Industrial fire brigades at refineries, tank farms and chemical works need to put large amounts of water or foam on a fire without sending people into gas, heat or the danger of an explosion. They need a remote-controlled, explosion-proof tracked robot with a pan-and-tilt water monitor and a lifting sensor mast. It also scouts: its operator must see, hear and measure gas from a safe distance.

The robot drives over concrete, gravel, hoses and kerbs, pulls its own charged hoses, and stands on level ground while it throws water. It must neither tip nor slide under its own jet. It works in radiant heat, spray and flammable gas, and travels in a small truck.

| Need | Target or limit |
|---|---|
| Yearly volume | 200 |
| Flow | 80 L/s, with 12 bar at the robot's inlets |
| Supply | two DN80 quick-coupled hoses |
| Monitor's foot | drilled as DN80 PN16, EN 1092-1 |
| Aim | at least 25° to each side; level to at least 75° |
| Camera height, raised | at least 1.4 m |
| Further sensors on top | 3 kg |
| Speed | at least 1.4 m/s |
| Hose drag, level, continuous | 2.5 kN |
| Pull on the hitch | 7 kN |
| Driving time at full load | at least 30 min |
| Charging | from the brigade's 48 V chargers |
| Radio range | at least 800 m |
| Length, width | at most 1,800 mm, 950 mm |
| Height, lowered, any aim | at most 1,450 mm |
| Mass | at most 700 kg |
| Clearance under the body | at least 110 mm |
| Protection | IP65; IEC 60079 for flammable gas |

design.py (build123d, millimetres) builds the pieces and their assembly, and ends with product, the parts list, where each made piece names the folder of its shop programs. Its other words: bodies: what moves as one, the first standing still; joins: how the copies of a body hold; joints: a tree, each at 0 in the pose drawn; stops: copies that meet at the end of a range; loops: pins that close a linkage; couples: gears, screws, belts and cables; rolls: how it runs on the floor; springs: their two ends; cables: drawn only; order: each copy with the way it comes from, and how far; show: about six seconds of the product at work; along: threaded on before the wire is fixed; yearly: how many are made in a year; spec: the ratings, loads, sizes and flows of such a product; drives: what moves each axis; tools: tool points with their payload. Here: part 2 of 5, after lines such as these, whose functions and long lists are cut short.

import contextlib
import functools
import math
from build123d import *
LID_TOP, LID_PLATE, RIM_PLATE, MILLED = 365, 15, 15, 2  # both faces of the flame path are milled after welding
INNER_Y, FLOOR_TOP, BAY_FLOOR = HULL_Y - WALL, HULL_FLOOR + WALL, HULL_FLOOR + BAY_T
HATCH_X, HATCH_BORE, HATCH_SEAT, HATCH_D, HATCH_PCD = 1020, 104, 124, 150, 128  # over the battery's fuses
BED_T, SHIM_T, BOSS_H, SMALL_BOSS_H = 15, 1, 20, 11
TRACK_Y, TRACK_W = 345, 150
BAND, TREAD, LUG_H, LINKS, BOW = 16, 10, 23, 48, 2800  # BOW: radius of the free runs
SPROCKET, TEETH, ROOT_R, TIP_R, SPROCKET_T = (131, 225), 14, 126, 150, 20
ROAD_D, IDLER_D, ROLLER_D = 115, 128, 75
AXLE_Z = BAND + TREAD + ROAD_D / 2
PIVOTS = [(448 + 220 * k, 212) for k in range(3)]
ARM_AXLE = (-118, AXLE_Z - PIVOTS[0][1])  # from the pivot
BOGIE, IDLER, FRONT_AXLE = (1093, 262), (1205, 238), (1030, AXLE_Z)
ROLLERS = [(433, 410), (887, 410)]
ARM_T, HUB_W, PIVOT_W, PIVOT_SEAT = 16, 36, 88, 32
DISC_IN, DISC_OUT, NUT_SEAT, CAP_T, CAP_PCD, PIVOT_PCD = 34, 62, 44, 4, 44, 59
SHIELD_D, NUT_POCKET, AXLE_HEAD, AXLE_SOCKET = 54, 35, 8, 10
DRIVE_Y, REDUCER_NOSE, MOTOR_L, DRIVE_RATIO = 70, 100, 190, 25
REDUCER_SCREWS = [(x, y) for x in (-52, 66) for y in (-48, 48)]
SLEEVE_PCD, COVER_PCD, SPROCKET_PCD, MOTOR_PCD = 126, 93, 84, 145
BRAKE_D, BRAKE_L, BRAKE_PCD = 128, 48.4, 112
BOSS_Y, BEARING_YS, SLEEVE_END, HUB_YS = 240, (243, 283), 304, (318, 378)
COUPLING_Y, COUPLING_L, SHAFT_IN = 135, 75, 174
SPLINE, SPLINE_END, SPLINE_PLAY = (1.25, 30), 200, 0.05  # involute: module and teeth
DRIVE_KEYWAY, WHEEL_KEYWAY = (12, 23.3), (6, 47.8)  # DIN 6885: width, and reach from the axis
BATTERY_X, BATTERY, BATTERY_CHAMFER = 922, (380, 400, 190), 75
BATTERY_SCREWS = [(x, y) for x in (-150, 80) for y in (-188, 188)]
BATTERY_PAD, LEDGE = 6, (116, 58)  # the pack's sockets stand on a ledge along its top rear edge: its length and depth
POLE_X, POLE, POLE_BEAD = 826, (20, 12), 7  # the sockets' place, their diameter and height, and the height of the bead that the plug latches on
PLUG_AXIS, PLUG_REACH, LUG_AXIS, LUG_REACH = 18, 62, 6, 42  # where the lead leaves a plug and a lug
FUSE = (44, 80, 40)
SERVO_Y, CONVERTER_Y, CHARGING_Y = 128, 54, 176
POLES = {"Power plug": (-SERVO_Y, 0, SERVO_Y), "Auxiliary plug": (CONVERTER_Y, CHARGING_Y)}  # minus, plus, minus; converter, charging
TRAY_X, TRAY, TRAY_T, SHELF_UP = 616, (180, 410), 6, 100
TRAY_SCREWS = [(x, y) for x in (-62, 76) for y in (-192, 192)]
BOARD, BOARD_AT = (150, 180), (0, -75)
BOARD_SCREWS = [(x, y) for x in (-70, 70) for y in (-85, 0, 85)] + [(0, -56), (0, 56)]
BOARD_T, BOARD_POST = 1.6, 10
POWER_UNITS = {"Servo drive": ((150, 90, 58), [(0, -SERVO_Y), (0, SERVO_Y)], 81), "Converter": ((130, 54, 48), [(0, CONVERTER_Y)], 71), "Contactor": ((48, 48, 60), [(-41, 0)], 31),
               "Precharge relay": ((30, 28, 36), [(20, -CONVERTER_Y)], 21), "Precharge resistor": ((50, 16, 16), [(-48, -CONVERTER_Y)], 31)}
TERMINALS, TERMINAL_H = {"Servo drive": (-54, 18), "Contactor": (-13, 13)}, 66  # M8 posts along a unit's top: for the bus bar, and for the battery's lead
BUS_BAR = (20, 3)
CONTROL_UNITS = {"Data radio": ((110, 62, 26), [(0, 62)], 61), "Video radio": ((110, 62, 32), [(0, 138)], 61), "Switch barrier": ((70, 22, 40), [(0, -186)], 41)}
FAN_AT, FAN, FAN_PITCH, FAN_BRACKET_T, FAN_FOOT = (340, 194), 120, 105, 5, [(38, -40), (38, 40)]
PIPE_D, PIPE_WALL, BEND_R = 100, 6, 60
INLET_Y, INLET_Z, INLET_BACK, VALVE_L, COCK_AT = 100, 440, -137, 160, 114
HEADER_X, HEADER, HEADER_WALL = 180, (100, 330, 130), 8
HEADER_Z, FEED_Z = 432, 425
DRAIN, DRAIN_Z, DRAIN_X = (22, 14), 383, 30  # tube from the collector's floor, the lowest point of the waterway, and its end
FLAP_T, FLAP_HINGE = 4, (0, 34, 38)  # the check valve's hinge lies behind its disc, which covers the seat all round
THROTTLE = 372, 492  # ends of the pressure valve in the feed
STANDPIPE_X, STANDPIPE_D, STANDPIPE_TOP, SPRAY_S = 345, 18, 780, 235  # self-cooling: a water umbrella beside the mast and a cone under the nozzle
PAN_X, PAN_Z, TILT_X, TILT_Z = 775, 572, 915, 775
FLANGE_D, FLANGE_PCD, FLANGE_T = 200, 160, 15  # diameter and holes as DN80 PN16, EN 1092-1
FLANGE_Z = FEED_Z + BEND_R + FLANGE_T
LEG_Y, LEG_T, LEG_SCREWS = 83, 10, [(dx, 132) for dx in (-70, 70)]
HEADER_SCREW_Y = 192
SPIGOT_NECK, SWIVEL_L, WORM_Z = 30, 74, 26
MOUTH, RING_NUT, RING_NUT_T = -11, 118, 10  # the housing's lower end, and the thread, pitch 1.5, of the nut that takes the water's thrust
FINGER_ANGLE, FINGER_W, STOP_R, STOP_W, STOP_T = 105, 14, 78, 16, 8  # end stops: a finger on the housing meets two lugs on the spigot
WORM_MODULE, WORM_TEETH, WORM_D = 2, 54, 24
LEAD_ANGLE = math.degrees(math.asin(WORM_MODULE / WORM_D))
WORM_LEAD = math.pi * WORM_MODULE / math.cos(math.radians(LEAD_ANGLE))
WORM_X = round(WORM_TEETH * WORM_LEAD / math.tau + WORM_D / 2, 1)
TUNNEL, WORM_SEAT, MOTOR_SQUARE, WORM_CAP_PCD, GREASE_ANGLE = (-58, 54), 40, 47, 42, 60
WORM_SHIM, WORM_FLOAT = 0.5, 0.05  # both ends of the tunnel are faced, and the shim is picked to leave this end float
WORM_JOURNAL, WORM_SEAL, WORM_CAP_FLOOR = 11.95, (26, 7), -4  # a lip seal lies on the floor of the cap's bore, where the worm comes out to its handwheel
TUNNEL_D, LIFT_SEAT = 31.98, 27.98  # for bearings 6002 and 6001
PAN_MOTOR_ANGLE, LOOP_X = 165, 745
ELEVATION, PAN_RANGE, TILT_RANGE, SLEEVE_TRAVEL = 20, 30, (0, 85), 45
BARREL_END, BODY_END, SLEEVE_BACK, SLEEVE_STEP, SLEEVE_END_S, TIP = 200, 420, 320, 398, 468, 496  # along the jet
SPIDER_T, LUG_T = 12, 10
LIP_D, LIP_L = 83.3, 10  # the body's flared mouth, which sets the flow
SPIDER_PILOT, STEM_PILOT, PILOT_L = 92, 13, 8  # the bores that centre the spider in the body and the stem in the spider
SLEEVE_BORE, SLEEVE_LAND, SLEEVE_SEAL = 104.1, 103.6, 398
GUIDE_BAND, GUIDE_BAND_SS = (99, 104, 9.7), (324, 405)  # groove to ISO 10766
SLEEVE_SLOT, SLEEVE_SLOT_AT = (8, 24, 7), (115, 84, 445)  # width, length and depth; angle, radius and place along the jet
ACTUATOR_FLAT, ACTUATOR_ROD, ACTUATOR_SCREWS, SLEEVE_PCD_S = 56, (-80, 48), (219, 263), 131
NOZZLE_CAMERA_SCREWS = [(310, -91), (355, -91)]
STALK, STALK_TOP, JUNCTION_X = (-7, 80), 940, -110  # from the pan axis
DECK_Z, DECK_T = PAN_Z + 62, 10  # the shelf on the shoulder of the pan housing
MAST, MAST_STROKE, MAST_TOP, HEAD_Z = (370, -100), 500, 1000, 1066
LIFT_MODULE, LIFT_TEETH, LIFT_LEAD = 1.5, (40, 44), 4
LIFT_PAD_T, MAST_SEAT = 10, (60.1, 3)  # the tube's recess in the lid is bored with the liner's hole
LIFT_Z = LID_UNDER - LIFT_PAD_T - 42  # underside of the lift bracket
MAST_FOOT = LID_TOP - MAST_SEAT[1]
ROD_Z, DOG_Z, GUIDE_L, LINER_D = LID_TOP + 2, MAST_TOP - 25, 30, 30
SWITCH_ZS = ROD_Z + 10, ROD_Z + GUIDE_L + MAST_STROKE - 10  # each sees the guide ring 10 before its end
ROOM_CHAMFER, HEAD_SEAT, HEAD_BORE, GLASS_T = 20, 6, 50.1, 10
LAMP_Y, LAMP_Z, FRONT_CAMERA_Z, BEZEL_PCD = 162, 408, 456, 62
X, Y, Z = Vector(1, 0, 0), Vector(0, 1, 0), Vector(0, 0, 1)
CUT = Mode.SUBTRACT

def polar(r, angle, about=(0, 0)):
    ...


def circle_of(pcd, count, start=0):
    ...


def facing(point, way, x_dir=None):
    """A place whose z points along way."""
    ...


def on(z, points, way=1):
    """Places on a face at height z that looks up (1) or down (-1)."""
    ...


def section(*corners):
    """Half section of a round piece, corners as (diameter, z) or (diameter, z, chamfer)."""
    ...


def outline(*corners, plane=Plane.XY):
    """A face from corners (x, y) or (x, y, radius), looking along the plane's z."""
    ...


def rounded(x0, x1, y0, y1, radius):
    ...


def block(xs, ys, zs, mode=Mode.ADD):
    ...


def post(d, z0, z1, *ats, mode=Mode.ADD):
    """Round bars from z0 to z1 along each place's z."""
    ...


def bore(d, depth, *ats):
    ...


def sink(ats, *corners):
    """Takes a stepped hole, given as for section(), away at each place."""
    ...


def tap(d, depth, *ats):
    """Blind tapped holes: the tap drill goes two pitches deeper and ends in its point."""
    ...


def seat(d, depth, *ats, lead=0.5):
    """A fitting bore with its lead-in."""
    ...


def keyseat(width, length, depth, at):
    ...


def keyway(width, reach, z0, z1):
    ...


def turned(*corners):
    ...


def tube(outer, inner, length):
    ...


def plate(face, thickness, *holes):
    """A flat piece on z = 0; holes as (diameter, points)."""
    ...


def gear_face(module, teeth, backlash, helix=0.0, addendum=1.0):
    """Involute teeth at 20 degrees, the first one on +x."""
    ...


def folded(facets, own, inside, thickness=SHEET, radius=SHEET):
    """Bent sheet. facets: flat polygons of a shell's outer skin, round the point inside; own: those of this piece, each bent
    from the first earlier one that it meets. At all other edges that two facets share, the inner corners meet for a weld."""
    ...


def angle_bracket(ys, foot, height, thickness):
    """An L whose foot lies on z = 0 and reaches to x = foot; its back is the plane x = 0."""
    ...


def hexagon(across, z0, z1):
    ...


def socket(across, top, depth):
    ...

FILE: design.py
# ---------------------------------------------------------------- Wheels and tracks

def wheel_disc(d, shield, *recesses):
    """One half of a twin wheel; z = 0 is the middle of the track. shield: diameter of the collar that covers the bearing's seal; recesses: those of the rings in its face."""
    face, drop = [], CAP_T / len(recesses)
    for k, ring in enumerate(recesses):
        face += [(ring + 2 * drop, DISC_OUT - k * drop), (ring, DISC_OUT - (k + 1) * drop)]
    collar = [(26, HUB_W / 2 + 1), (shield, HUB_W / 2 + 1, 0.5), (shield, DISC_IN)] if shield else [(26, DISC_IN)]
    with BuildPart() as disc:
        revolve(section((20, HUB_W / 2, 0.5), (26, HUB_W / 2), *collar, (d, DISC_IN, 2), (d, DISC_OUT, 2), *face, (NUT_POCKET, DISC_OUT - CAP_T), (NUT_POCKET, NUT_SEAT), (20, NUT_SEAT, 0.5)), Axis.Z)
        tap(4, 9, *on(DISC_OUT - CAP_T, circle_of(CAP_PCD, 4)))
    return disc.part


def make_road_wheel():
    return wheel_disc(ROAD_D, SHIELD_D, 96, 72)


def make_idler_wheel():
    return wheel_disc(IDLER_D, SHIELD_D, 112, 86)


def make_return_roller():  # the track's lugs leave no room for a collar
    return wheel_disc(ROLLER_D, None, 58)


def make_wheel_axle():  # a key in its head holds it while the nut is turned
    head = -NUT_SEAT - AXLE_HEAD
    with BuildPart() as axle:
        revolve(section((0, head), (32, head, 1), (32, -NUT_SEAT), (19.98, -NUT_SEAT), (19.98, NUT_SEAT - 6, 0.5), (16, NUT_SEAT - 6), (16, NUT_SEAT + 12, 1.3), (0, NUT_SEAT + 12)), Axis.Z)
        sink(on(head, [(0, 0)], -1), (0, 0), (AXLE_SOCKET, 0), (AXLE_SOCKET, -AXLE_HEAD - 3), (0, -AXLE_HEAD - 3 - 0.3 * AXLE_SOCKET))
        socket(AXLE_SOCKET, -NUT_SEAT, AXLE_HEAD)
    return axle.part


def make_wheel_spacer():
    return turned((20.2, 0, 0.3), (26, 0, 0.3), (26, HUB_W - 28, 0.3), (20.2, HUB_W - 28, 0.3))


def make_sprocket():
    edges = []
    for mid in (360 * k / TEETH for k in range(TEETH)):
        up, down = ([polar(r, mid + way * a) for r, a in ((ROOT_R, 9), (ROOT_R + 10, 5.2), (TIP_R - 3, 2.4))[::-way]] for way in (-1, 1))
        edges += [Edge.make_three_point_arc(*up), Edge.make_three_point_arc(up[2], polar(TIP_R, mid), down[0]), Edge.make_three_point_arc(*down),
                  Edge.make_three_point_arc(down[2], polar(ROOT_R, mid + 180 / TEETH), polar(ROOT_R, mid + 360 / TEETH - 9))]
    with BuildPart() as wheel:
        add(plate(Face(Wire(edges)), SPROCKET_T, (64.3, [(0, 0)]), (9, circle_of(SPROCKET_PCD, 7, 180 / 7))))
        for k in range(7):
            extrude(Rot(0, 0, 360 * k / 7) * outline((55, -9, 7), (90, -23, 9), (90, 23, 9), (55, 9, 7)), SPROCKET_T, mode=CUT)
    return wheel.part


def make_sprocket_hub():
    flange = TRACK_Y + SPROCKET_T / 2
    with BuildPart() as hub:
        revolve(section((40, HUB_YS[0], 0.5), (64, HUB_YS[0], 1), (64, flange), (102, flange), (102, flange + 19, 1.5), (62, flange + 19), (62, HUB_YS[1], 1), (40, HUB_YS[1], 0.5)), Axis.Z)
        for way in (1, -1):
            keyway(DRIVE_KEYWAY[0], way * DRIVE_KEYWAY[1], *HUB_YS)
        tap(8, 12.5, *on(flange, circle_of(SPROCKET_PCD, 7, 180 / 7), -1))
    return hub.part


def make_shaft_washer():
    return turned((13.5, 0), (52, 0), (52, 6, 1), (13.5, 6))


def track_loop(out):
    """The line that lies so far outside the track's running face. The free runs bow outward; the lowest is straight."""
    wheels = [(Vector(c), r) for c, r in ((FRONT_AXLE, ROAD_D / 2), (IDLER, IDLER_D / 2), (ROLLERS[1], ROLLER_D / 2), (ROLLERS[0], ROLLER_D / 2),
                                          (SPROCKET, ROOT_R), ((PIVOTS[0][0] + ARM_AXLE[0], AXLE_Z), ROAD_D / 2))]
    edges, leave, arrive = [], [], [-Y]
    for (a, ra), (b, rb) in zip(wheels, wheels[1:]):
        span, way = (b - a).length, (b - a).normalized()
        along = ((BOW - ra) ** 2 - (BOW - rb) ** 2 + span ** 2) / (2 * span)
        centre = a + way * along + Z.cross(way) * math.sqrt((BOW - ra) ** 2 - along ** 2)
        u, v = (a - centre).normalized(), (b - centre).normalized()
        edges.append(Edge.make_three_point_arc(*[centre + n.normalized() * (BOW + out) for n in (u, u + v, v)]))
        leave.append(u)
        arrive.append(v)
    for (c, r), u, v in zip(wheels, arrive, leave + [-Y]):
        edges.append(Edge.make_three_point_arc(*[c + n.normalized() * (r + out) for n in (u, u + v, v)]))
    return Wire(edges + [Edge.make_line(*[c - Y * (r + out) for c, r in (wheels[-1], wheels[0])])])


SPROCKET_ANGLE = 21  # its first tooth, above the level


def make_track():
    cord = (TEETH * track_loop(0).length - LINKS * math.tau * ROOT_R) / (math.tau * (LINKS - TEETH))  # depth of the steel cords
    line = track_loop(cord)
    first = line.param_at_point(polar(ROOT_R + cord, SPROCKET_ANGLE + 6.5 * 360 / TEETH, SPROCKET))

    def link(k):
        """x along the track, y outward from its running face."""
        point, way = line @ ((first + k / LINKS) % 1), line % ((first + k / LINKS) % 1)
        out = Z.cross(way) * math.copysign(1, Z.cross(way).dot(point - Vector(600, 240)))
        return Plane(point - out * cord, x_dir=out.cross(Z), z_dir=Z)

    def rib(k, shape, z0, z1, skew=0):
        return Solid.extrude(outline(*shape, plane=link(k).offset(z0)), Z * (z1 - z0) + link(k).x_dir * skew)

    lug, grouser, edge = [(-12, 3), (12, 3), (5, -LUG_H), (-5, -LUG_H)], [(-20, BAND - 5), (20, BAND - 5), (11, BAND + TREAD + 2), (-11, BAND + TREAD + 2)], TRACK_W / 2
    with BuildPart() as track:
        extrude(Face(track_loop(BAND), [track_loop(0)]), edge, dir=Z, both=True)
        add([rib(k + phase, grouser, z0, z1, skew) for k in range(LINKS) for phase, z0, z1, skew in ((0, -edge - 1, -20, 12), (0.5, edge + 1, 20, 12))])
        add([rib(k, [(0.55 * x, y) for x, y in grouser], -17, 17) for k in range(LINKS)])
        extrude(Face(track_loop(BAND + TREAD)), edge, dir=Z, both=True, mode=Mode.INTERSECT)
        add([rib(k, lug, 20 * way, 32 * way) for k in range(LINKS) for way in (1, -1)])
        add([rib(k + 0.5, [(-21, -9), (21, -9), (21, 30), (-21, 30)], -12, 12) for k in range(LINKS)], mode=CUT)  # windows between the steel cores
    return track.part


# ---------------------------------------------------------------- Track drives; z is the distance from the robot's middle

def spline(z0, z1):
    extrude(Pos(0, 0, z0) * (Face(Wire.make_circle(22)) - gear_face(*SPLINE, SPLINE_PLAY)), z1 - z0, dir=Z, mode=CUT)


def make_drive_shaft():  # splined for the coupling; two keys drive the sprocket
    inner, outer = BEARING_YS
    end = HUB_YS[1] - 1
    with BuildPart() as shaft:
        revolve(section((0, SHAFT_IN), (39.97, SHAFT_IN, 1), (39.97, SPLINE_END), (34, SPLINE_END), (34, INNER_Y), (39.97, INNER_Y),
                        (39.97, inner), (40.01, inner), (40.01, inner + 18), (48, inner + 18, 0.5), (48, outer, 0.5), (40.01, outer),
                        (40.01, outer + 18), (39.97, outer + 18), (39.97, end, 1), (0, end)), Axis.Z)
        spline(SHAFT_IN, SPLINE_END)
        for way in (1, -1):
            keyseat(12, 50, 5, facing((20 * way, 0, sum(HUB_YS) / 2), X * way, Z))
        tap(12, 28, Pos(0, 0, end))
    return shaft.part


def make_shaft_sleeve():
    with BuildPart() as sleeve:
        revolve(section((48, INNER_Y, 0.5), (89.85, INNER_Y, 1), (89.85, BOSS_Y), (156, BOSS_Y), (156, BOSS_Y + 14, 1), (106, BOSS_Y + 14), (106, SLEEVE_END, 0.5),
                        (79.98, SLEEVE_END, 1), (79.98, BEARING_YS[0]), (70, BEARING_YS[0]), (70, BOSS_Y), (48, BOSS_Y, 0.5)), Axis.Z)
        bore(11, 14, *on(BOSS_Y + 14, circle_of(SLEEVE_PCD, 6)))
        tap(5, 12, *on(SLEEVE_END, circle_of(COVER_PCD, 4, 45)))
    return sleeve.part


def make_flame_liner():  # a cylindrical flame path 28 long, with 0.17 of play once it is pressed in
    return turned((40.2, INNER_Y, 0.5), (48.08, INNER_Y, 0.8), (48.08, BOSS_Y, 0.3), (40.2, BOSS_Y, 0.5))


def make_seal_cover():
    low, top = BEARING_YS[1] + 18, SLEEVE_END + 11
    with BuildPart() as cover:
        revolve(section((72, low, 0.8), (79.92, low, 0.5), (79.92, SLEEVE_END), (106, SLEEVE_END), (106, top, 1), (54, top), (54, top - 2), (72, top - 2)), Axis.Z)
        bore(5.5, 11, *on(top, circle_of(COVER_PCD, 4, 45)))
    return cover.part


SLEEVE_RING_Y = HUB_YS[0] - 6


def make_seal_sleeve():  # the lip seal runs on it; an O-ring 40 x 2 seals it to the shaft
    low, ring = BEARING_YS[1] + 18, SLEEVE_RING_Y
    return turned((40, low, 0.5), (50, low, 1), (50, HUB_YS[0], 1), (40, HUB_YS[0], 0.5), (40, ring + 1.4), (43.2, ring + 1.4), (43.2, ring - 1.4), (40, ring - 1.4))


def make_shaft_seal():  # DIN 3760 A 50 x 72 x 8
    return turned((72, 0), (72, 8), (52, 8), (50, 3), (50, 2), (55, 1.5), (55, 6), (68, 6), (68, 0))


def make_gear_coupling():  # two crowned hubs in a toothed sleeve; a plate between them meets the shafts' ends
    with BuildPart() as sleeve:
        revolve(section((0, 0), (58, 0, 1), (58, 10), (84, 10, 2), (84, COUPLING_L - 10, 2), (58, COUPLING_L - 10), (58, COUPLING_L, 1), (0, COUPLING_L)), Axis.Z)
        extrude(gear_face(SPLINE[0] + 0.005, SPLINE[1], -SPLINE_PLAY), COUPLING_L, dir=Z, mode=CUT)
        post(44, SHAFT_IN - COUPLING_Y - 1.9, SHAFT_IN - COUPLING_Y - 0.1)
    return sleeve.part


REDUCER_LOW = FLOOR_TOP + BED_T + SHIM_T - SPROCKET[1]


def make_reducer_case():  # output along y, input along +x
    nose = facing((REDUCER_NOSE, 0, 0), X)
    with BuildPart() as case:
        extrude(outline((-64, REDUCER_LOW), (REDUCER_NOSE, REDUCER_LOW), (REDUCER_NOSE, 72), (-64, 72, 30), plane=Plane.XZ), 62, both=True)
        block((REDUCER_NOSE - 20, REDUCER_NOSE), (-65, 65), (-65, 65))
        for x, y in REDUCER_SCREWS:
            block((x - 13, x + 13), (y - 14 * math.copysign(1, y), 1.4 * y), (REDUCER_LOW + 18, 80), CUT)
        bore(11, 18, *on(REDUCER_LOW + 18, REDUCER_SCREWS))
        post(112, -13, 13, facing((0, 0, 0), Y), mode=CUT)
        post(40.1, -62, 62, facing((0, 0, 0), Y), mode=CUT)
        sink([nose], (0, 0), (110, 0), (110, -4), (36.2, -4), (36.2, -20), (48.2, -20), (48.2, -36), (36.2, -36), (36.2, -46), (0, -46))
        bore(8, 18, *[nose * Pos(*p) for p in circle_of(MOTOR_PCD, 4, 45)])
    return case.part


def make_reducer_output():
    end = SHAFT_IN - 2 - DRIVE_Y
    with BuildPart() as shaft:
        revolve(section((0, -60), (39.97, -60), (39.97, -12.9), (110, -12.9), (110, 12.9), (39.97, 12.9), (39.97, end, 1), (0, end)), Axis.Z)
        spline(COUPLING_Y - DRIVE_Y - 1, end)
    return shaft.part


def make_reducer_input():  # z = 0 at the motor's flange
    with BuildPart() as pinion:
        revolve(section((0, -44), (36, -44), (36, -35.95), (48, -35.95), (48, -20.05), (36, -20.05), (36, -4.5), (22, -4.5), (22, -38), (0, -38)), Axis.Z)
        keyway(6, 13.8, -38, 0)
    return pinion.part


def make_drive_motor():
    with BuildPart() as motor:
        extrude(rounded(-65, 65, -65, 65, 8), 14)
        revolve(section((0, -3), (109.95, -3), (109.95, 14), (128, 14), *[c for k in range(7) for c in ((128, 80 + 14 * k), (122, 80 + 14 * k), (122, 86 + 14 * k), (128, 86 + 14 * k))],
                        (128, MOTOR_L, 2), (0, MOTOR_L)), Axis.Z)
        block((-28, 28), (50, 84), (18, 68))  # terminal box
        sink([Pos()], (0, -3), (22.1, -3), (22.1, 30), (62, 30), (62, MOTOR_L - 30), (19.1, MOTOR_L - 30), (19.1, MOTOR_L), (0, MOTOR_L))
        bore(9, 14, *on(14, circle_of(MOTOR_PCD, 4, 45)))
        bore(6, 16, *on(MOTOR_L, circle_of(BRAKE_PCD, 3, 90)))
    return motor.part


def make_drive_rotor():
    with BuildPart() as rotor:
        revolve(section((0, -37), (21.98, -37, 1), (21.98, 30.1), (61, 30.1), (61, MOTOR_L - 30.1), (18.98, MOTOR_L - 30.1), (18.98, MOTOR_L + 22, 1), (0, MOTOR_L + 22)), Axis.Z)
        block((0, 13.5), (-3, 3), (-34, -8))  # keys
        block((0, 12), (-3, 3), (MOTOR_L + 2, MOTOR_L + 19))
    return rotor.part


def make_brake_body():
    with BuildPart() as body:
        revolve(section((35, 9), (BRAKE_D - 1, 9), (BRAKE_D - 1, 16), (BRAKE_D, 16.2), (BRAKE_D, BRAKE_L, 1.3), (35, BRAKE_L)), Axis.Z)
        post(10, 0, 10, *on(0, circle_of(BRAKE_PCD, 3, 90)))
        bore(6.4, BRAKE_L, *on(BRAKE_L, circle_of(BRAKE_PCD, 3, 90)))
    return body.part


def make_brake_disc():
    with BuildPart() as disc:
        revolve(section((19, 0), (100, 0), (100, 9), (34, 9), (34, 20), (19, 20)), Axis.Z)
        keyway(6, 12.3, 0, 20)
    return disc.part


# ---------------------------------------------------------------- Electrics

def make_battery():  # it fills the bay; its feet stand in recesses, and two grips are sunk in its top
    length, width, high = BATTERY
    low = BATTERY_PAD - BOSS_H
    top = low + high
    with BuildPart() as pack:
        extrude(Pos(0, 0, low) * rounded(-length / 2, length / 2, -width / 2, width / 2, 8), high)
        extrude(outline((length / 2 - BATTERY_CHAMFER, low), (length / 2, low), (length / 2, low + BATTERY_CHAMFER), plane=Plane.XZ), width, both=True, mode=CUT)
        for x, y in BATTERY_SCREWS:
            for zs in ((low, 0), (8, top)):
                block((x - 17, x + 17), (y - math.copysign(17, y), 1.1 * y), zs, CUT)
        bore(11, 8, *on(8, BATTERY_SCREWS))
        for y in (-120, 120):
            extrude(Pos(0, y, top) * rounded(-55, 55, -25, 25, 8), -36, mode=CUT)
            post(12, -56, 56, facing((0, y, top - 7), X))
        rear, ledge = -length / 2, top - LEDGE[1]
        extrude(outline((rear, ledge - 10), (rear + 10, ledge), (rear + LEDGE[0], ledge, 5), (rear + LEDGE[0], top), (rear, top), plane=Plane.XZ), width, both=True, mode=CUT)
        with Locations(*on(ledge, [(POLE_X - BATTERY_X, y) for ys in POLES.values() for y in ys])):
            add(pole())
        add(Pos(HATCH_X - BATTERY_X, 0, top - FUSE[2]) * fuse_carrier(0.1), mode=CUT)
    return pack.part


def pole(play=0):
    d, high = POLE[0] + play, POLE[1] + play
    return turned((0, 0), (d, 0), (d, POLE_BEAD), (d + 1, POLE_BEAD), (d, POLE_BEAD + 2), (d, high), (0, high))


def make_battery_plug():  # touch-safe and keyed; a thumb on its button frees it
    with BuildPart() as plug:
        revolve(section((0, 0), (25, 0), (25, 28, 2), (10, 28), (10, 30), (0, 30)), Axis.Z)
        post(17, 8, PLUG_REACH, facing((0, 0, PLUG_AXIS), -X))
        add(pole(0.1), mode=CUT)
    return plug.part


def fuse_carrier(play=0):
    x, y = FUSE[0] / 2 + play, FUSE[1] / 2 + play
    with BuildPart() as carrier:
        extrude(rounded(-x, x, -y, y, 6), FUSE[2])
        extrude(outline((-x, 28), (x, 28), (x + 0.5, 32), (-x - 0.5, 32), plane=Plane.XZ), 8, both=True)  # latches
    return carrier.part


def make_main_fuse():  # drawn out by its sunk grip, it leaves all the pack's sockets dead
    x, y = FUSE[0] / 2 - 2, FUSE[1] / 2 - 2
    with BuildPart() as fuse:
        add(fuse_carrier())
        extrude(Pos(0, 0, FUSE[2]) * rounded(-x, x, -y, y, 4), -18, mode=CUT)
        post(6, -y - 1, y + 1, facing((0, 0, FUSE[2] - 4), Y))
    return fuse.part


def make_cable_lug():  # the lead comes from +x
    with BuildPart() as lug:
        add(plate(rounded(-9, 24, -8.5, 8.5, 8), BUS_BAR[1], (8.4, [(0, 0)])))
        post(2 * LUG_AXIS - 0.5, 16, LUG_REACH, facing((0, 0, LUG_AXIS), X))
    return lug.part


def terminals(k):
    return [(x + TERMINALS[name][k], y) for name in TERMINALS for x, y in POWER_UNITS[name][1]]


def make_bus_bar():  # from the contactor to both drives; it is sleeved between its holes
    half = BUS_BAR[0] / 2
    return plate(rounded(-half, half, -SERVO_Y - half, SERVO_Y + half, 5), BUS_BAR[1], (9, [(0, y) for _, y in terminals(0)]))


def make_battery_pad():
    return plate(rounded(-20, 20, -160, 160, 5), BATTERY_PAD)


def unit_screws(units):
    return [(x + way * reach, y) for _, ats, reach in units.values() for x, y in ats for way in (-1, 1)]


def tray_outline():
    return rounded(-TRAY[0] / 2, TRAY[0] / 2, -TRAY[1] / 2, TRAY[1] / 2, 5)


def make_power_tray():
    return plate(tray_outline(), TRAY_T, (6.6, TRAY_SCREWS), (4, unit_screws(POWER_UNITS)))


def make_control_tray():
    with BuildPart() as tray:
        add(plate(tray_outline(), TRAY_T, (6.6, TRAY_SCREWS), (4, unit_screws(CONTROL_UNITS)), (3, [(BOARD_AT[0] + x, BOARD_AT[1] + y) for x, y in BOARD_SCREWS])))
        extrude(rounded(-86, -68, 22, 180, 8), TRAY_T, mode=CUT)  # cable way
    return tray.part


def make_unit(row, fins=0, posts=()):
    """A cased unit on a foot with two screw lugs."""
    (length, width, high), _, reach = row
    with BuildPart() as unit:
        extrude(rounded(-length / 2, length / 2, -width / 2, width / 2, 3), high)
        block((-reach - 5, reach + 5), (-8, 8), (0, 4))
        bore(4.5, 4, *on(4, [(-reach, 0), (reach, 0)]))
        for k in range(fins):
            block((-length / 2, length / 2), (y := (k - (fins - 1) / 2) * 9 - 2.5, y + 5), (high - 8, high), CUT)
        for x in posts:
            post(18, high - 8, TERMINAL_H, Pos(x, 0))
            bore(8, 12, Pos(x, 0, TERMINAL_H))
    return unit.part


def make_controller_board():
    return plate(rounded(-BOARD[0] / 2, BOARD[0] / 2, -BOARD[1] / 2, BOARD[1] / 2, 3), BOARD_T, (3.2, BOARD_SCREWS))


FAN_Z = 22 + FAN / 2
FAN_SCREWS = circle_of(FAN_PITCH * math.sqrt(2), 4, 45)


def make_fan_bracket():
    with BuildPart() as bracket:
        add(angle_bracket((-FAN / 2 - 5, FAN / 2 + 5), 50, FAN_Z + FAN / 2 + 5, FAN_BRACKET_T))
        face = facing((FAN_BRACKET_T, 0, FAN_Z), X)
        bore(FAN - 8, FAN_BRACKET_T, face)
        bore(4, FAN_BRACKET_T, *[face * Pos(*p) for p in FAN_SCREWS])
        bore(6.6, FAN_BRACKET_T, *on(FAN_BRACKET_T, FAN_FOOT))
    return bracket.part


def make_fan():
    with BuildPart() as fan:
        add(plate(rounded(-FAN / 2, FAN / 2, -FAN / 2, FAN / 2, 6), 25, (FAN - 4, [(0, 0)]), (4.4, FAN_SCREWS)))
        post(42, 0, 23)
        for k in range(7):
            with Locations(Rot(0, 0, 360 * k / 7) * Pos(39, 0, 12) * Rot(35, 0, 0)):
                Box(40, 26, 1.5)
    return fan.part


# ---------------------------------------------------------------- Waterway

PIPE_BORE = PIPE_D - 2 * PIPE_WALL
HEADER_BACK, HEADER_FRONT = HEADER_X - HEADER[0] / 2, HEADER_X + HEADER[0] / 2
FOOT_Z, STUB_IN = LID_TOP + BOSS_H, 36
STUB_L = HEADER_BACK - INLET_BACK - VALVE_L + STUB_IN


def make_collector():  # box section 100 x 130 x 8
    (deep, long, high), wall = HEADER, HEADER_WALL
    with BuildPart() as box:
        extrude(Plane.XZ * rounded(-deep / 2, deep / 2, -high / 2, high / 2, wall + 2), long / 2, both=True)
        extrude(Plane.XZ * rounded(wall - deep / 2, deep / 2 - wall, wall - high / 2, high / 2 - wall, 2), long / 2, both=True, mode=CUT)
        bore(77, wall, *[facing((-deep / 2, s * INLET_Y, INLET_Z - HEADER_Z), -X) for s in (-1, 1)])
        bore(DRAIN[1], wall + 2, facing((-deep / 2, 0, DRAIN_Z - HEADER_Z), -X))
        bore(PIPE_BORE, wall, facing((deep / 2, 0, FEED_Z - HEADER_Z), X))
    return box.part


def make_collector_cap():
    return plate(rounded(-HEADER[0] / 2, HEADER[0] / 2, -HEADER[2] / 2, HEADER[2] / 2, HEADER_WALL + 2), 6)


def make_collector_lug():
    reach = HEADER_SCREW_Y - HEADER[1] / 2 - 6
    return plate(outline((-30, 0), (30, 0), (22, reach + 17, 10), (-22, reach + 17, 10)), LEG_T, (11, [(0, reach)]))


def make_inlet_stub():  # z = 0 on the collector; thread M88 x 2, and behind it the groove for an O-ring 84 x 3
    end = STUB_L
    return turned((77, 0), (89, 0), (89, end - 32), (84.3, end - 32), (84.3, end - 28), (89, end - 28), (89, end - 26, 0.5), (84.6, end - 26), (84.6, end - 22), (88, end - 22), (88, end, 1.5), (77, end))


def make_valve_body():  # z = 0 at the hose end; at each end a plain mouth for an O-ring, then a thread M88 x 2
    end, stop = VALVE_L, VALVE_L - STUB_IN
    with BuildPart() as body:
        revolve(section((89.1, 0, 0.6), (106, 0, 4), (106, end, 6), (89.1, end, 1), (89.1, end - 12), (88, end - 12), (88, stop + 4), (89, stop + 4), (89, stop), (80, stop),
                        (80, 30), (89, 30), (89, 24), (88, 24), (88, 4), (89.1, 4)), Axis.Z)
        bore(12, 16, facing((53, 0, COCK_AT), X))  # for the bleed cock
    return body.part


def make_hose_coupling():  # DN80 male quick coupling, GB 12514.3; an O-ring lies behind its thread
    return turned((66, 22), (88, 22, 1.3), (88, 4), (84.3, 4), (84.3, 0), (94, 0), (94, -4), (78, -4), (78, -62), (84, -62), (84, -74), (78, -82), (66, -82))


def make_release_ring():  # it slides forward to free the hose; drawn fixed
    return turned((78.1, -36), (92, -36, 2), (92, -4), (78.1, -4))


def make_check_seat():
    with BuildPart() as ring:
        revolve(section((62, 22), (85, 22), (85, 30), (62, 30)), Axis.Z)
        for lug in ((-9, -5), (5, 9)):
            block(lug, (33.5, 37), (30, FLAP_HINGE[2]))
            post(7, *lug, facing(FLAP_HINGE, X))
        post(3, -9, 9, facing(FLAP_HINGE, X))
    return ring.part


def make_check_flap():
    with BuildPart() as flap:
        post(66, 30, 30 + FLAP_T)
        block((-4.8, 4.8), (20, FLAP_HINGE[1]), (30 + FLAP_T, FLAP_HINGE[2] + 1))
        post(7, -4.8, 4.8, facing(FLAP_HINGE, X))
        post(3.1, -5, 5, facing(FLAP_HINGE, X), mode=CUT)
    return flap.part


def make_cooling_spray():
    with BuildPart() as spray:
        revolve(section((0, -10), (12, -10, 1), (12, 0), (15, 0), (15, 20, 3), (0, 20)), Axis.Z)
        add(hexagon(19, 0, 8))
        post(2, -10, 20, mode=CUT)
    return spray.part


def make_umbrella_spray():  # its deflector throws a flat sheet that rains down on the whole robot
    with BuildPart() as spray:
        revolve(section((0, -10), (12, -10, 1), (12, 0), (15, 0), (15, 12), (0, 12)), Axis.Z)
        add(hexagon(19, 0, 8))
        post(5, -10, 12, mode=CUT)
        post(2.5, 12, 22, *on(0, circle_of(11.5, 2)))
        revolve(section((0, 16), (14, 20), (30, 22), (30, 24), (0, 24)), Axis.Z)
    return spray.part


def make_bleed_cock():  # lets the pressure out of the pipework; drawn shut
    with BuildPart() as cock:
        revolve(section((0, -10), (12, -10, 1), (12, 0), (13, 0), (13, 14, 1), (6, 14), (6, 20), (0, 20)), Axis.Z)
        add(hexagon(17, 0, 7))
        post(5, -15, 15, facing((0, 0, 20), X), facing((0, 0, 20), Y))
    return cock.part


def make_drain_pipe():
    with BuildPart() as pipe:
        add(tube(*DRAIN, HEADER_BACK - DRAIN_X))
        bore(16, 14, Pos(0, 0, HEADER_BACK - DRAIN_X))
    return pipe.part


def make_drain_valve():  # the water's pressure shuts it, and its spring opens it after use; drawn shut
    with BuildPart() as valve:
        revolve(section((0, -12), (16, -12, 1), (16, 0), (20, 0), (20, 28, 1.5), (10, 28), (10, 14), (0, 14)), Axis.Z)
        add(hexagon(22, 0, 10))
        bore(10, 22, *on(-12, [(0, 0)], -1))
    return valve.part


def make_feed_pipe():
    with BuildPart() as pipe:
        add(tube(PIPE_D, PIPE_BORE, THROTTLE[0] - HEADER_FRONT))
        bore(STANDPIPE_D, PIPE_D / 4, facing((0, PIPE_D / 2, STANDPIPE_X - HEADER_FRONT), Y))
    return pipe.part


def make_feed_spool():
    return tube(PIPE_D, PIPE_BORE, PAN_X - BEND_R - THROTTLE[1])

def make_standpipe():
    high = STANDPIPE_TOP - FEED_Z - PIPE_BORE / 2
    with BuildPart() as pipe:
        add(tube(STANDPIPE_D, 10, high))
        tap(12, 14, Pos(0, 0, high))
    return pipe.part


def make_pressure_valve():  # z along the flow; its actuator lies on +x; drawn open
    length = THROTTLE[1] - THROTTLE[0]
    with BuildPart() as valve:
        revolve(section((0, 0), (PIPE_D, 0), (PIPE_D, 18), (112, 24), (112, length - 24), (PIPE_D, length - 18), (PIPE_D, length), (0, length)), Axis.Z)
        post(44, 0, 82, facing((0, 0, length / 2), X))
        extrude(Pos(0, 0, 10) * rounded(80, 160, -38, 38, 10), length - 20)
        post(PIPE_BORE, 0, length, mode=CUT)
    return valve.part


def bend(angle, straight, outer=PIPE_D, inner=PIPE_BORE, before=0):
    """A pipe that starts at the origin along +x, turns toward +y and runs on straight."""
    end = Pos(0, BEND_R) * Rot(0, 0, angle) * Pos(0, -BEND_R)
    ring = Face(Wire.make_circle(outer / 2, Plane.YZ), [Wire.make_circle(inner / 2, Plane.YZ)] if inner else [])
    with BuildPart() as pipe:
        revolve(ring, Axis((0, BEND_R, 0), Z), angle)
        if straight:
            extrude(end * ring, straight)
        if before:
            extrude(ring, -before)
    return pipe.part


def loop_corner(height):
    """The loop's corners, if the first lies so far above the pan housing."""
    side = -BEND_R * 2 - SPIGOT_NECK - SWIVEL_L
    return Vector(PAN_X, 0, PAN_Z + SWIVEL_L + height), Vector(LOOP_X, side, TILT_Z), Vector(TILT_X, side, TILT_Z)


RISE = BEND_R
for _ in range(20):  # the first bend starts right on the pan housing
    LOOP = loop_corner(RISE)
    LOOP_WAY = (LOOP[1] - LOOP[0]).normalized()
    RISE = BEND_R * math.tan(math.radians(LOOP_WAY.get_angle(Z) / 2))
KNEE = BEND_R * math.tan(math.radians(LOOP_WAY.get_angle(X) / 2))
LOWER_BEND = LOOP_WAY.get_angle(Z), (LOOP[1] - LOOP[0]).length - RISE - KNEE
UPPER_BEND = LOOP_WAY.get_angle(X), TILT_X - LOOP_X - KNEE - BEND_R


def make_elbow():
    return bend(90, 0)


def make_lower_bend():
    return bend(*LOWER_BEND)


def make_upper_bend():
    return bend(*UPPER_BEND)


FLANGE_HOLES, FLANGE_GROOVE = circle_of(FLANGE_PCD, 8, 22.5), (120.8, 110, 3.1)  # for an O-ring 110 x 4


def make_feed_flange():
    with BuildPart() as flange:
        add(plate(Face(Wire.make_circle(FLANGE_D / 2)), FLANGE_T, (PIPE_BORE, [(0, 0)]), (16, FLANGE_HOLES)))
        add(Pos(0, 0, FLANGE_T - FLANGE_GROOVE[2]) * tube(*FLANGE_GROOVE), mode=CUT)
    return flange.part


def make_monitor_flange():
    return plate(Face(Wire.make_circle(FLANGE_D / 2)), FLANGE_T, (PIPE_BORE, [(0, 0)]), (18, FLANGE_HOLES))


def make_monitor_leg():
    high, toe = FLANGE_Z - FLANGE_T - FOOT_Z, 76
    foot, back = [(toe, -90, 0), (toe, 90, 0), (0, 90, 0), (0, -90, 0)], [(0, -90, 0), (0, 90, 0), (0, 90, 55), (0, 36, high), (0, -36, high), (0, -90, 55)]
    with BuildPart() as leg:
        add(folded([foot, back], [1, 0], (20, 0, 20), LEG_T, 19))
        bore(11, LEG_T, *on(LEG_T, [(y - LEG_Y, dx) for dx, y in LEG_SCREWS]))
    return leg.part


def make_riser():
    return tube(PIPE_D, PIPE_BORE, PAN_Z - SPIGOT_NECK - FLANGE_Z - FLANGE_T)


# ---------------------------------------------------------------- Swivel, alike for pan and tilt; z = 0 under the first bearing

def make_swivel_spigot():
    with BuildPart() as spigot:
        revolve(section((PIPE_BORE, -SPIGOT_NECK), (PIPE_D, -SPIGOT_NECK), (PIPE_D, 0), (90.01, 0), (90.01, 52), (86.5, 52), (86.5, 55.15), (90.01, 55.15), (90.01, 58, 0.8),
                        (87.8, 58), (87.8, 62), (83.3, 62), (83.3, 66), (87.8, 66), (87.8, 70, 1), (76, 70), (76, 0)), Axis.Z)
        keyseat(6, 20, 4, facing((-45.5, 0, WORM_Z), -X, Z))
    return spigot.part


WORM_AT = facing((WORM_X, 0, WORM_Z), Y)  # z along the worm, toward its motor
WORM_SCREW = Rot(0, 0, GREASE_ANGLE) * facing((0, 0, 26), X)  # z along its set screw
MOTOR_SCREWS = circle_of(MOTOR_SQUARE * math.sqrt(2), 4, 45)


def swivel_housing_body():
    with BuildPart() as housing:
        revolve(section((0, MOUTH), (128, MOUTH, 1), (128, 62, 3), (PIPE_D, 62), (PIPE_D, SWIVEL_L), (0, SWIVEL_L)), Axis.Z)
        post(52, TUNNEL[0], TUNNEL[1] - 12, WORM_AT)
        extrude(WORM_AT * Pos(0, 0, TUNNEL[1]) * rounded(-29, 29, -29, 29, 4), -14)
        extrude(Rot(0, 0, FINGER_ANGLE) * Pos(0, 0, WORM_Z) * rounded(62, STOP_R, -FINGER_W / 2, FINGER_W / 2, 2), -WORM_Z - SPIGOT_NECK)
    return housing.part


def make_swivel_housing():
    with BuildPart() as housing:
        add(swivel_housing_body())
        sink([Pos()], (0, MOUTH), (RING_NUT, MOUTH), (RING_NUT, -2), (RING_NUT + 1, -2), (RING_NUT + 1, 1), (116.5, 1), (114.98, 2), (114.98, 50), (116, 50),
             (116, 52), (108, 52), (108, 58), (90, 58), (88.05, 60), (88.05, SWIVEL_L - 2), (92, SWIVEL_L), (0, SWIVEL_L))
        post(TUNNEL_D, *TUNNEL, WORM_AT, mode=CUT)
        tap(5, 10, *[WORM_AT * at for at in on(TUNNEL[1], MOTOR_SCREWS)])
        tap(4, 9, *[WORM_AT * at for at in on(TUNNEL[0], circle_of(WORM_CAP_PCD, 3), -1)])
        post(8, 12, 27, WORM_AT * WORM_SCREW, mode=CUT)  # grease hole, over the worm's set screw
        bore(4, 12, facing((0, 64, 55), Y))  # weep hole between seal and bearings
    return housing.part


def make_ring_nut():  # turned with a face spanner
    with BuildPart() as nut:
        revolve(section((101, -RING_NUT_T, 0.5), (RING_NUT, -RING_NUT_T, 1), (RING_NUT, 0, 0.5), (107, 0), (107, -1), (101, -1)), Axis.Z)
        sink(on(-RING_NUT_T, circle_of(108.5, 4, 45), -1), (0, 0), (4, 0), (4, -4), (0, -5.2))
    return nut.part


def make_stop_lug():
    with BuildPart() as lug:
        extrude(rounded(40, STOP_R, -STOP_W / 2, STOP_W / 2, 2), STOP_T)
        post(PIPE_D, 0, STOP_T, mode=CUT)
    return lug.part


WHEEL_HUB, WHEEL_W, WORM_BACKLASH, LIFT_BACKLASH, LIFT_FACE = (13, 39), 16, 0.25, 0.12, (11, 21)


def make_worm_wheel():  # throated: tips and roots wrap the worm; its flanks are drawn as helical ones
    twist = math.degrees(WHEEL_W * math.tan(math.radians(LEAD_ANGLE)) / (WORM_X - WORM_D / 2))
    low, round_worm = WORM_Z - WHEEL_W / 2, lambda r: Face(Wire.make_circle(r, Plane((WORM_X, 0, WORM_Z), z_dir=Y)))
    face = Pos(0, 0, low) * Rot(0, 0, 180 / WORM_TEETH - twist / 2) * gear_face(WORM_MODULE, WORM_TEETH, WORM_BACKLASH, LEAD_ANGLE, 1.5)
    with BuildPart() as wheel:
        add(Solid.extrude_linear_with_rotation(face, (0, 0, WORM_Z), Z * WHEEL_W, twist))
        revolve(section((0, low), (113, low), (113, low + WHEEL_W), (0, low + WHEEL_W)) - round_worm(WORM_D / 2 + 1.2 * WORM_MODULE), Axis.Z)
        revolve(round_worm(WORM_D / 2 - WORM_MODULE), Axis.Z, mode=CUT)
        post(100, *WHEEL_HUB)
        seat(90.12, WHEEL_HUB[1] - WHEEL_HUB[0], Pos(0, 0, WHEEL_HUB[1]))
        keyway(*WHEEL_KEYWAY, *WHEEL_HUB)
    return wheel.part


WORM_HALF, WORM_ROOT, WORM_TIP, WORM_NECK, WORM_END = 16, WORM_D - 2.5 * WORM_MODULE, WORM_D + 2 * WORM_MODULE, WORM_SEAT - 9, -98
KNOB_SEAT, KNOB_PIN = WORM_END + 14, facing((0, 0, WORM_END + 8), X)


def worm_gap(d):
    return WORM_LEAD / 2 + 0.1 + (d - WORM_D) * math.tan(math.radians(20))


def make_worm():  # single start, right hand
    tip, inner = WORM_TIP, WORM_NECK
    groove = Face(Wire.make_polygon([(d / 2, 0, way * worm_gap(d) / 2) for d, way in ((WORM_ROOT, -1), (tip + 1, -1), (tip + 1, 1), (WORM_ROOT, 1))]))
    turn = Solid.sweep(groove, Wire(Edge.make_helix(WORM_LEAD, WORM_LEAD, WORM_D / 2)), is_frenet=True)
    with BuildPart() as worm:
        revolve(section((0, WORM_END), (7.97, WORM_END, 0.8), (7.97, KNOB_SEAT), (WORM_JOURNAL, KNOB_SEAT, 0.5), (WORM_JOURNAL, -WORM_SEAT - 2), (15.01, -WORM_SEAT - 2, 0.5), (15.01, -inner),
                        (WORM_ROOT - 0.4, -inner), (WORM_ROOT - 0.4, -WORM_HALF), (tip, -WORM_HALF), (tip, WORM_HALF), (WORM_ROOT - 0.4, WORM_HALF), (WORM_ROOT - 0.4, inner),
                        (15.01, inner), (15.01, WORM_SEAT + 1, 0.5), (8, WORM_SEAT + 1), (8, 19.5), (7.7, 19.5), (7.7, 19), (0, 16.7)), Axis.Z)
        for k in range(-4, 4):
            add(Pos(0, 0, k * WORM_LEAD) * turn, mode=CUT)
        post(5, 0, WORM_ROOT / 2, WORM_SCREW, mode=CUT)
        post(3, -5, 5, KNOB_PIN, mode=CUT)
    return worm.part


def make_worm_cap():  # its spigot holds the shim and the bearing
    spigot = TUNNEL[0] + WORM_SEAT + WORM_SHIM + WORM_FLOAT
    with BuildPart() as cap:
        revolve(section((12.2, 6), (52, 6, 1), (52, 0), (31.92, 0), (31.92, spigot, 0.5), (WORM_SEAL[0], spigot), (WORM_SEAL[0], WORM_CAP_FLOOR), (12.2, WORM_CAP_FLOOR)), Axis.Z)
        bore(4.5, 6, *on(6, circle_of(WORM_CAP_PCD, 3)))
    return cap.part


def make_worm_seal():  # 12 x 26 x 7, form A of DIN 3760
    outer, width = WORM_SEAL
    return turned((outer, 0), (outer, width), (14, width), (WORM_JOURNAL, 3), (WORM_JOURNAL, 2), (16, 1.5), (16, 5), (23, 5), (23, 0))


def make_handwheel():  # star knob 40, DIN 6336, with a plain bore
    with BuildPart() as knob:
        revolve(section((0, 0), (16, 0), (18, 12), (40, 17), (40, 25, 3), (0, 25)), Axis.Z)
        post(9, 10, 25, *on(0, circle_of(44, 7)), mode=CUT)
        bore(8, 16, *on(0, [(0, 0)], -1))
        post(3, -10, 10, facing((0, 0, KNOB_SEAT - KNOB_PIN.position.Z), X), mode=CUT)
    return knob.part


def make_spring_pin():  # ISO 8752 3 x 16
    with BuildPart() as pin:
        post(3, -8, 8)
        post(1.8, -8, 8, mode=CUT)
        block((-0.2, 0.2), (0, 2), (-8, 8), CUT)
    return pin.part


def make_swivel_motor():  # z = 0 at its flange; the pilot holds the worm's bearing
    pilot = WORM_SEAT - TUNNEL[1]
    with BuildPart() as motor:
        add(plate(rounded(-29, 29, -29, 29, 4), 8, (5.5, MOTOR_SCREWS)))
        revolve(section((0, 0), (55, 0), (55, 62), (53, 62), (53, 64), (54, 64), (54, 140), (52, 141), (52, 176, 4), (0, 176)), Axis.Z)
        add(Pos(0, 0, pilot) * tube(31.92, 26, -pilot))
        sink([Pos()], (0, 0), (8.1, 0), (8.1, 10), (14, 10), (14, 16), (0, 16))
    return motor.part


def motor_shaft(d, out, flat):
    """Output shaft along -z, with a flat on +x; its collar runs inside the case."""
    with BuildPart() as shaft:
        revolve(section((0, -out), (d - 0.02, -out, 0.4), (d - 0.02, 10.05), (13.9, 10.05), (13.9, 15.95), (0, 15.95)), Axis.Z)
        block((flat, d), (-d, d), (-out, 16 - out), CUT)
    return shaft.part


def make_swivel_motor_shaft():
    return motor_shaft(8, TUNNEL[1] - 20, 3)


def make_monitor_shelf():  # carries the junction box and the camera stalk
    corners = [(JUNCTION_X - 34, -34, 6), (-50, -34, 10), (-30, -20), (-30, 20), (28, 46), (STALK[0] + 24, STALK[1] + 24, 14), (STALK[0] - 26, STALK[1] + 24, 14), (-70, 50, 20), (JUNCTION_X - 34, 50, 6)]
    with BuildPart() as shelf:
        add(plate(outline(*corners), DECK_T, (12, [STALK]), (5.5, [(JUNCTION_X, -18), (JUNCTION_X, 34)])))
        post(PIPE_D + 1, 0, DECK_T, mode=CUT)
    return shelf.part


def make_junction_box():
    with BuildPart() as box:
        extrude(rounded(-28, 28, -42, 42, 5), 138)
        block((-21, -20), (-43, 43), (0, 138), CUT)
        extrude(rounded(-22, -19, -41, 41, 1), 137)  # the seam of its lid
        bore(5, 12, *on(0, [(0, -26), (0, 26)], -1))
    return box.part


def make_camera_stalk():  # thread M20 x 1.5
    length = STALK_TOP - DECK_Z - DECK_T
    return turned((18, 0), (28, 0), (28, length), (20, length), (20, length - 18), (18.5, length - 18), (18.5, length - 22), (18, length - 22.15))


def make_aiming_camera():
    with BuildPart() as camera:
        revolve(section((0, -14), (20, -14, 1), (20, 0), (36, 0), (47, 10), (47, 62), (44, 62), (44, 82), (48, 82), (48, 100), (0, 100)), Axis.Z)
        extrude(Pos(0, 0, 100) * rounded(-28, 26, -25, 25, 6), 38)
        post(28, 0, 5, facing((26, 0, 119), X))
        bore(20, 2, facing((31, 0, 119), X))
    return camera.part


# ---------------------------------------------------------------- Barrel and nozzle; z runs along the jet from the tilt axis, y is up

def make_barrel():  # thread M96 x 2
    end = BARREL_END
    return turned((PIPE_BORE, BEND_R), (PIPE_D, BEND_R), (PIPE_D, end - 37), (99.9, end - 37), (99.9, end - 33), (95.2, end - 33), (95.2, end - 29), (99.9, end - 29), (99.9, end - 26, 0.8),
                  (92.6, end - 26), (92.6, end - 22), (96, end - 22), (96, end, 1.4), (82, end), (82, end - 45), (PIPE_BORE, end - 70))


def make_nozzle_body():
    back, step, end, shoulder = BARREL_END - 37, SLEEVE_BACK - SLEEVE_TRAVEL - 1, BODY_END, BARREL_END + SPIDER_T
    with BuildPart() as body:
        revolve(section((100, back, 1), (116, back, 3), (116, step, 1), (SLEEVE_LAND, step), (SLEEVE_LAND, end, 1.5), (LIP_D, end), (72, end - LIP_L), (72, end - 20), (80, end - 60), (80, shoulder),
                        (SPIDER_PILOT, shoulder), (SPIDER_PILOT, shoulder - PILOT_L + 1, 0.8), (97, shoulder - PILOT_L + 1), (97, BARREL_END), (96, BARREL_END), (96, back + 12), (100, back + 12)), Axis.Z)
        for floor, start, width in [(99.3, SLEEVE_SEAL - 2, 4)] + [(GUIDE_BAND[0], s, GUIDE_BAND[2]) for s in GUIDE_BAND_SS]:
            add(Pos(0, 0, start) * tube(SLEEVE_BORE, floor, width), mode=CUT)
        block((-60, -ACTUATOR_FLAT), (-30, 30), (back + 35, step - 2), CUT)
        tap(6, 10, *[facing((-ACTUATOR_FLAT, 0, s), -X) for s in ACTUATOR_SCREWS])
        bore(12, 20, facing((0, -58, SPRAY_S), -Y))  # for the cooling spray
    return body.part


def make_guide_band():
    with BuildPart() as band:
        add(tube(GUIDE_BAND[1], GUIDE_BAND[0], GUIDE_BAND[2] - 0.2))
        block((0, SLEEVE_BORE), (-1.5, 1.5), (0, GUIDE_BAND[2]), CUT)
    return band.part


def make_nozzle_spider():  # its pilot, its hole and its front face are cut in one holding
    with BuildPart() as spider:
        revolve(section((80, 0), (93, 0), (93, SPIDER_T - PILOT_L), (SPIDER_PILOT - 0.12, SPIDER_T - PILOT_L), (SPIDER_PILOT - 0.12, SPIDER_T), (80, SPIDER_T)), Axis.Z)
        add(tube(26, STEM_PILOT, SPIDER_T))
        with PolarLocations(0, 3, 90):
            block((10, 42), (-4, 4), (0, SPIDER_T))
    return spider.part


def make_baffle_stem():
    low, high, pilot = BARREL_END + SPIDER_T, BODY_END - 10, STEM_PILOT - 0.02
    return turned((0, BARREL_END - 16), (12, BARREL_END - 16, 1.2), (12, low - PILOT_L - 1), (pilot, low - PILOT_L), (pilot, low), (20, low, 0.5), (20, high, 0.5),
                  (9.4, high), (9.4, high + 3.5), (12, high + 3.5), (12, high + 20, 1.2), (0, high + 20))


def make_baffle():  # the ring gap to the body's lip gives the jet of a smooth bore of 50
    low = BODY_END - 10
    with BuildPart() as head:
        revolve(section((0, low), (20, low), (80, low + 25), (80, low + 36, 3), (0, low + 36)), Axis.Z)
        tap(12, 23, *on(low, [(0, 0)], -1))
    return head.part


FOG_TEETH, FOG_SLOT, FOG_DEPTH, RING_SEAT = 30, 6, 14, 8
RING_SCREWS, LUG_SCREWS = circle_of(130, 3, 90), circle_of(SLEEVE_PCD_S, 4, 20)


def make_pattern_sleeve():  # forward, its bore and the ring's turn the baffle's sheet into a straight jet over 37; back, the sheet meets the teeth
    with BuildPart() as sleeve:
        revolve(section((SLEEVE_BORE, SLEEVE_BACK, 1.5), (119.8, SLEEVE_BACK, 1), (119.8, SLEEVE_STEP), (142, SLEEVE_STEP), (146, 410), (168, 440), (168, SLEEVE_END_S, 4), (SLEEVE_BORE, SLEEVE_END_S, 0.5)), Axis.Z)
        keyseat(*SLEEVE_SLOT, Rot(0, 0, SLEEVE_SLOT_AT[0]) * facing((SLEEVE_SLOT_AT[1], 0, SLEEVE_SLOT_AT[2]), X, Z))
        tap(5, 12, *on(SLEEVE_STEP, LUG_SCREWS, -1))
        tap(5, 11, *on(SLEEVE_END_S, RING_SCREWS))
    return sleeve.part


def make_tooth_ring():  # its teeth break the wide spray into fog
    high = TIP - SLEEVE_END_S
    with BuildPart() as ring:
        revolve(section((104.5, 0), (149, 0), (149, 16), (140, high), (122, high), (104.5, high - FOG_DEPTH)), Axis.Z)
        with PolarLocations(0, FOG_TEETH, 180 / FOG_TEETH):
            block((50, 80), (-FOG_SLOT / 2, FOG_SLOT / 2), (high - FOG_DEPTH, high), CUT)
        sink(on(high, RING_SCREWS), (0, 0), (10, 0), (10, RING_SEAT - high), (5.5, RING_SEAT - high), (5.5, -high), (0, -high))
    return ring.part


def make_sleeve_lug():
    with BuildPart() as lug:
        post(142, 0, LUG_T)
        extrude(Rot(0, 0, math.degrees(math.atan2(*ACTUATOR_ROD[::-1]))) * outline((60, -30), (math.hypot(*ACTUATOR_ROD) + 14, -11, 10), (math.hypot(*ACTUATOR_ROD) + 14, 11, 10), (60, 30)), LUG_T)
        post(120.2, 0, LUG_T, mode=CUT)
        bore(5.5, LUG_T, *on(LUG_T, LUG_SCREWS))
        bore(9, LUG_T, *on(LUG_T, [ACTUATOR_ROD]))
    return lug.part


def make_actuator_plate():  # x along the jet
    corners = [(204, -18, 6), (238, -18, 20), (294, -104, 8), (370, -104, 8), (370, -76, 8), (303, -58, 12), (272, -26, 12), (272, 44, 6), (204, 44, 6)]
    return plate(outline(*corners), 6, (6.6, [(s, 0) for s in ACTUATOR_SCREWS]), (5.5, NOZZLE_CAMERA_SCREWS))


def make_actuator_case():
    face = -ACTUATOR_FLAT - 6
    with BuildPart() as case:
        extrude(Pos(0, 0, 168) * rounded(face - 62, face, -18, 72, 5), 172)
        sink([facing((face - 62, 0, s), -X) for s in ACTUATOR_SCREWS], (0, 0), (11, 0), (11, -36), (6.6, -36), (6.6, -62), (0, -62))
        sink([Pos(*ACTUATOR_ROD)], (0, 260), (22, 260), (22, 266 + SLEEVE_TRAVEL), (16.1, 266 + SLEEVE_TRAVEL), (16.1, 340), (0, 340))
        post(16, -14, 0, facing((face - 31, -18, 205), Y))  # cable outlet
    return case.part


def make_actuator_rod():
    end = SLEEVE_STEP - LUG_T
    with BuildPart() as rod:
        revolve(section((0, 260 + SLEEVE_TRAVEL), (21.9, 260 + SLEEVE_TRAVEL), (21.9, 266 + SLEEVE_TRAVEL), (16, 266 + SLEEVE_TRAVEL), (16, end), (0, end)), Axis.Z)
        bore(8, 18, Pos(0, 0, end))
    return rod.part


def make_nozzle_camera():
    face = -ACTUATOR_FLAT - 6
    with BuildPart() as camera:
        extrude(Pos(0, 0, 290) * rounded(face - 44, face, -111, -71, 8), 84)
        post(32, 374, 384, Pos(face - 22, -91))
        bore(24, 2, Pos(face - 22, -91, 384))
        bore(5, 10, *[facing((face, t, s), X) for s, t in NOZZLE_CAMERA_SCREWS])
    return camera.part


# ---------------------------------------------------------------- Mast

GLAND_SCREWS, CHAIN_LUG, BEZEL_SCREWS = (0, 180), -13, circle_of(BEZEL_PCD, 4, 45)


def make_mast_tube():
    with BuildPart() as housing:
        add(tube(60, 50, MAST_TOP - MAST_FOOT))
        bore(6, 8, *[facing((*polar(30, a), DOG_Z - MAST_FOOT), (*polar(1, a), 0)) for a in GLAND_SCREWS])
        bore(8, 8, *[facing((0, -30, z - MAST_FOOT), -Y) for z in (DOG_Z, *SWITCH_ZS)])
        bore(5, 8, facing((0, 30, MAST_SEAT[1] + 7), Y))  # drains what comes down the rod's keyway
    return housing.part


def make_mast_gland():  # z = 0 on the tube's end
    with BuildPart() as gland:
        revolve(section((40.15, -60, 0.5), (49.7, -60, 1), (49.7, 0), (60, 0), (60, 10, 2), (48, 10), (48, 4), (40.15, 4)), Axis.Z)
        bore(8.2, 8, facing((0, -25, DOG_Z - MAST_TOP), -Y))
    return gland.part


def make_mast_wiper():
    return turned((40, 4), (48, 4), (48, 10), (41, 13), (40, 13))


def make_mast_rod():  # z = 0 at its lower end
    with BuildPart() as rod:
        add(tube(40, 32, HEAD_Z - ROD_Z - 4))
        keyseat(5.6, MAST_STROKE + 5.6, 2.2, facing((0, -20, DOG_Z - ROD_Z - MAST_STROKE / 2), -Y, Z))
        bore(5, 8, facing((20, 0, 15), X), facing((-20, 0, 15), -X))
    return rod.part


def make_rod_plug():
    with BuildPart() as plug:
        revolve(section((0, -20), (31.7, -20, 1), (31.7, -4), (40, -4), (40, HEAD_SEAT, 0.5), (0, HEAD_SEAT)), Axis.Z)
        tap(6, 15, *on(HEAD_SEAT, circle_of(20, 3)))
    return plug.part


def make_guide_ring():
    with BuildPart() as ring:
        revolve(section((40.1, 0, 0.5), (49.6, 0, 1), (49.6, GUIDE_L, 1), (40.1, GUIDE_L, 0.5)), Axis.Z)
        bore(5.1, 8, facing((25, 0, 15), X), facing((-25, 0, 15), -X))
    return ring.part


def make_lift_nut():
    return tube(31.6, 20.1, 40)


GEAR_Z = LIFT_Z + 20  # the floor of the lift bracket, and the top of the screw's bearings


def make_lift_screw():  # Tr 20 x 4 above the lid, a plain shank through it; z = 0 on its bearings
    with BuildPart() as screw:
        revolve(section((0, -24), (10, -24, 1), (10, -15), (11.99, -15), (11.99, 21), (20, 21, 1), (20, ROD_Z + MAST_STROKE + 55 - GEAR_Z, 2), (0, ROD_Z + MAST_STROKE + 55 - GEAR_Z)), Axis.Z)
        block((-7, 7), (5, 7), (1, 12), CUT)
    return screw.part


LINER_L = LID_PLATE + LIFT_PAD_T


def make_screw_liner():  # a cylindrical flame path, pressed into the lid up to its collar, with a lip seal above it
    return turned((20.2, 0, 0.3), (36, 0, 0.5), (36, LIFT_PAD_T), (LINER_D + 0.04, LIFT_PAD_T), (LINER_D + 0.04, LINER_L, 0.5), (25.95, LINER_L, 0.3), (25.95, LINER_L - 4), (20.2, LINER_L - 4))


def make_screw_seal():  # 20 x 26 x 4
    return turned((26, 0), (26, 4), (24.4, 4), (24.4, 1.2), (22, 1.2), (21.2, 3.4), (20, 3), (20, 2.4), (21, 0))


def lift_gear(teeth, hole, turn, screw_way):
    """The hub is below, the teeth above."""
    with BuildPart() as gear:
        extrude(Pos(0, 0, LIFT_FACE[0]) * Rot(0, 0, turn) * gear_face(LIFT_MODULE, teeth, LIFT_BACKLASH), LIFT_FACE[1] - LIFT_FACE[0], dir=Z)
        revolve(section((0, 0), (16.6, 0), (16.6, 1), (22, 1), (22, 11), (0, 11)), Axis.Z)
        post(hole, 0, 21, mode=CUT)
        bore(4, 12, facing((0, 12 * screw_way, 6), Y * screw_way))
    return gear.part


def make_lift_pinion():
    return lift_gear(LIFT_TEETH[0], 8, 0, -1)


def make_lift_gear():
    return lift_gear(LIFT_TEETH[1], 12, 180 / LIFT_TEETH[1], 1)
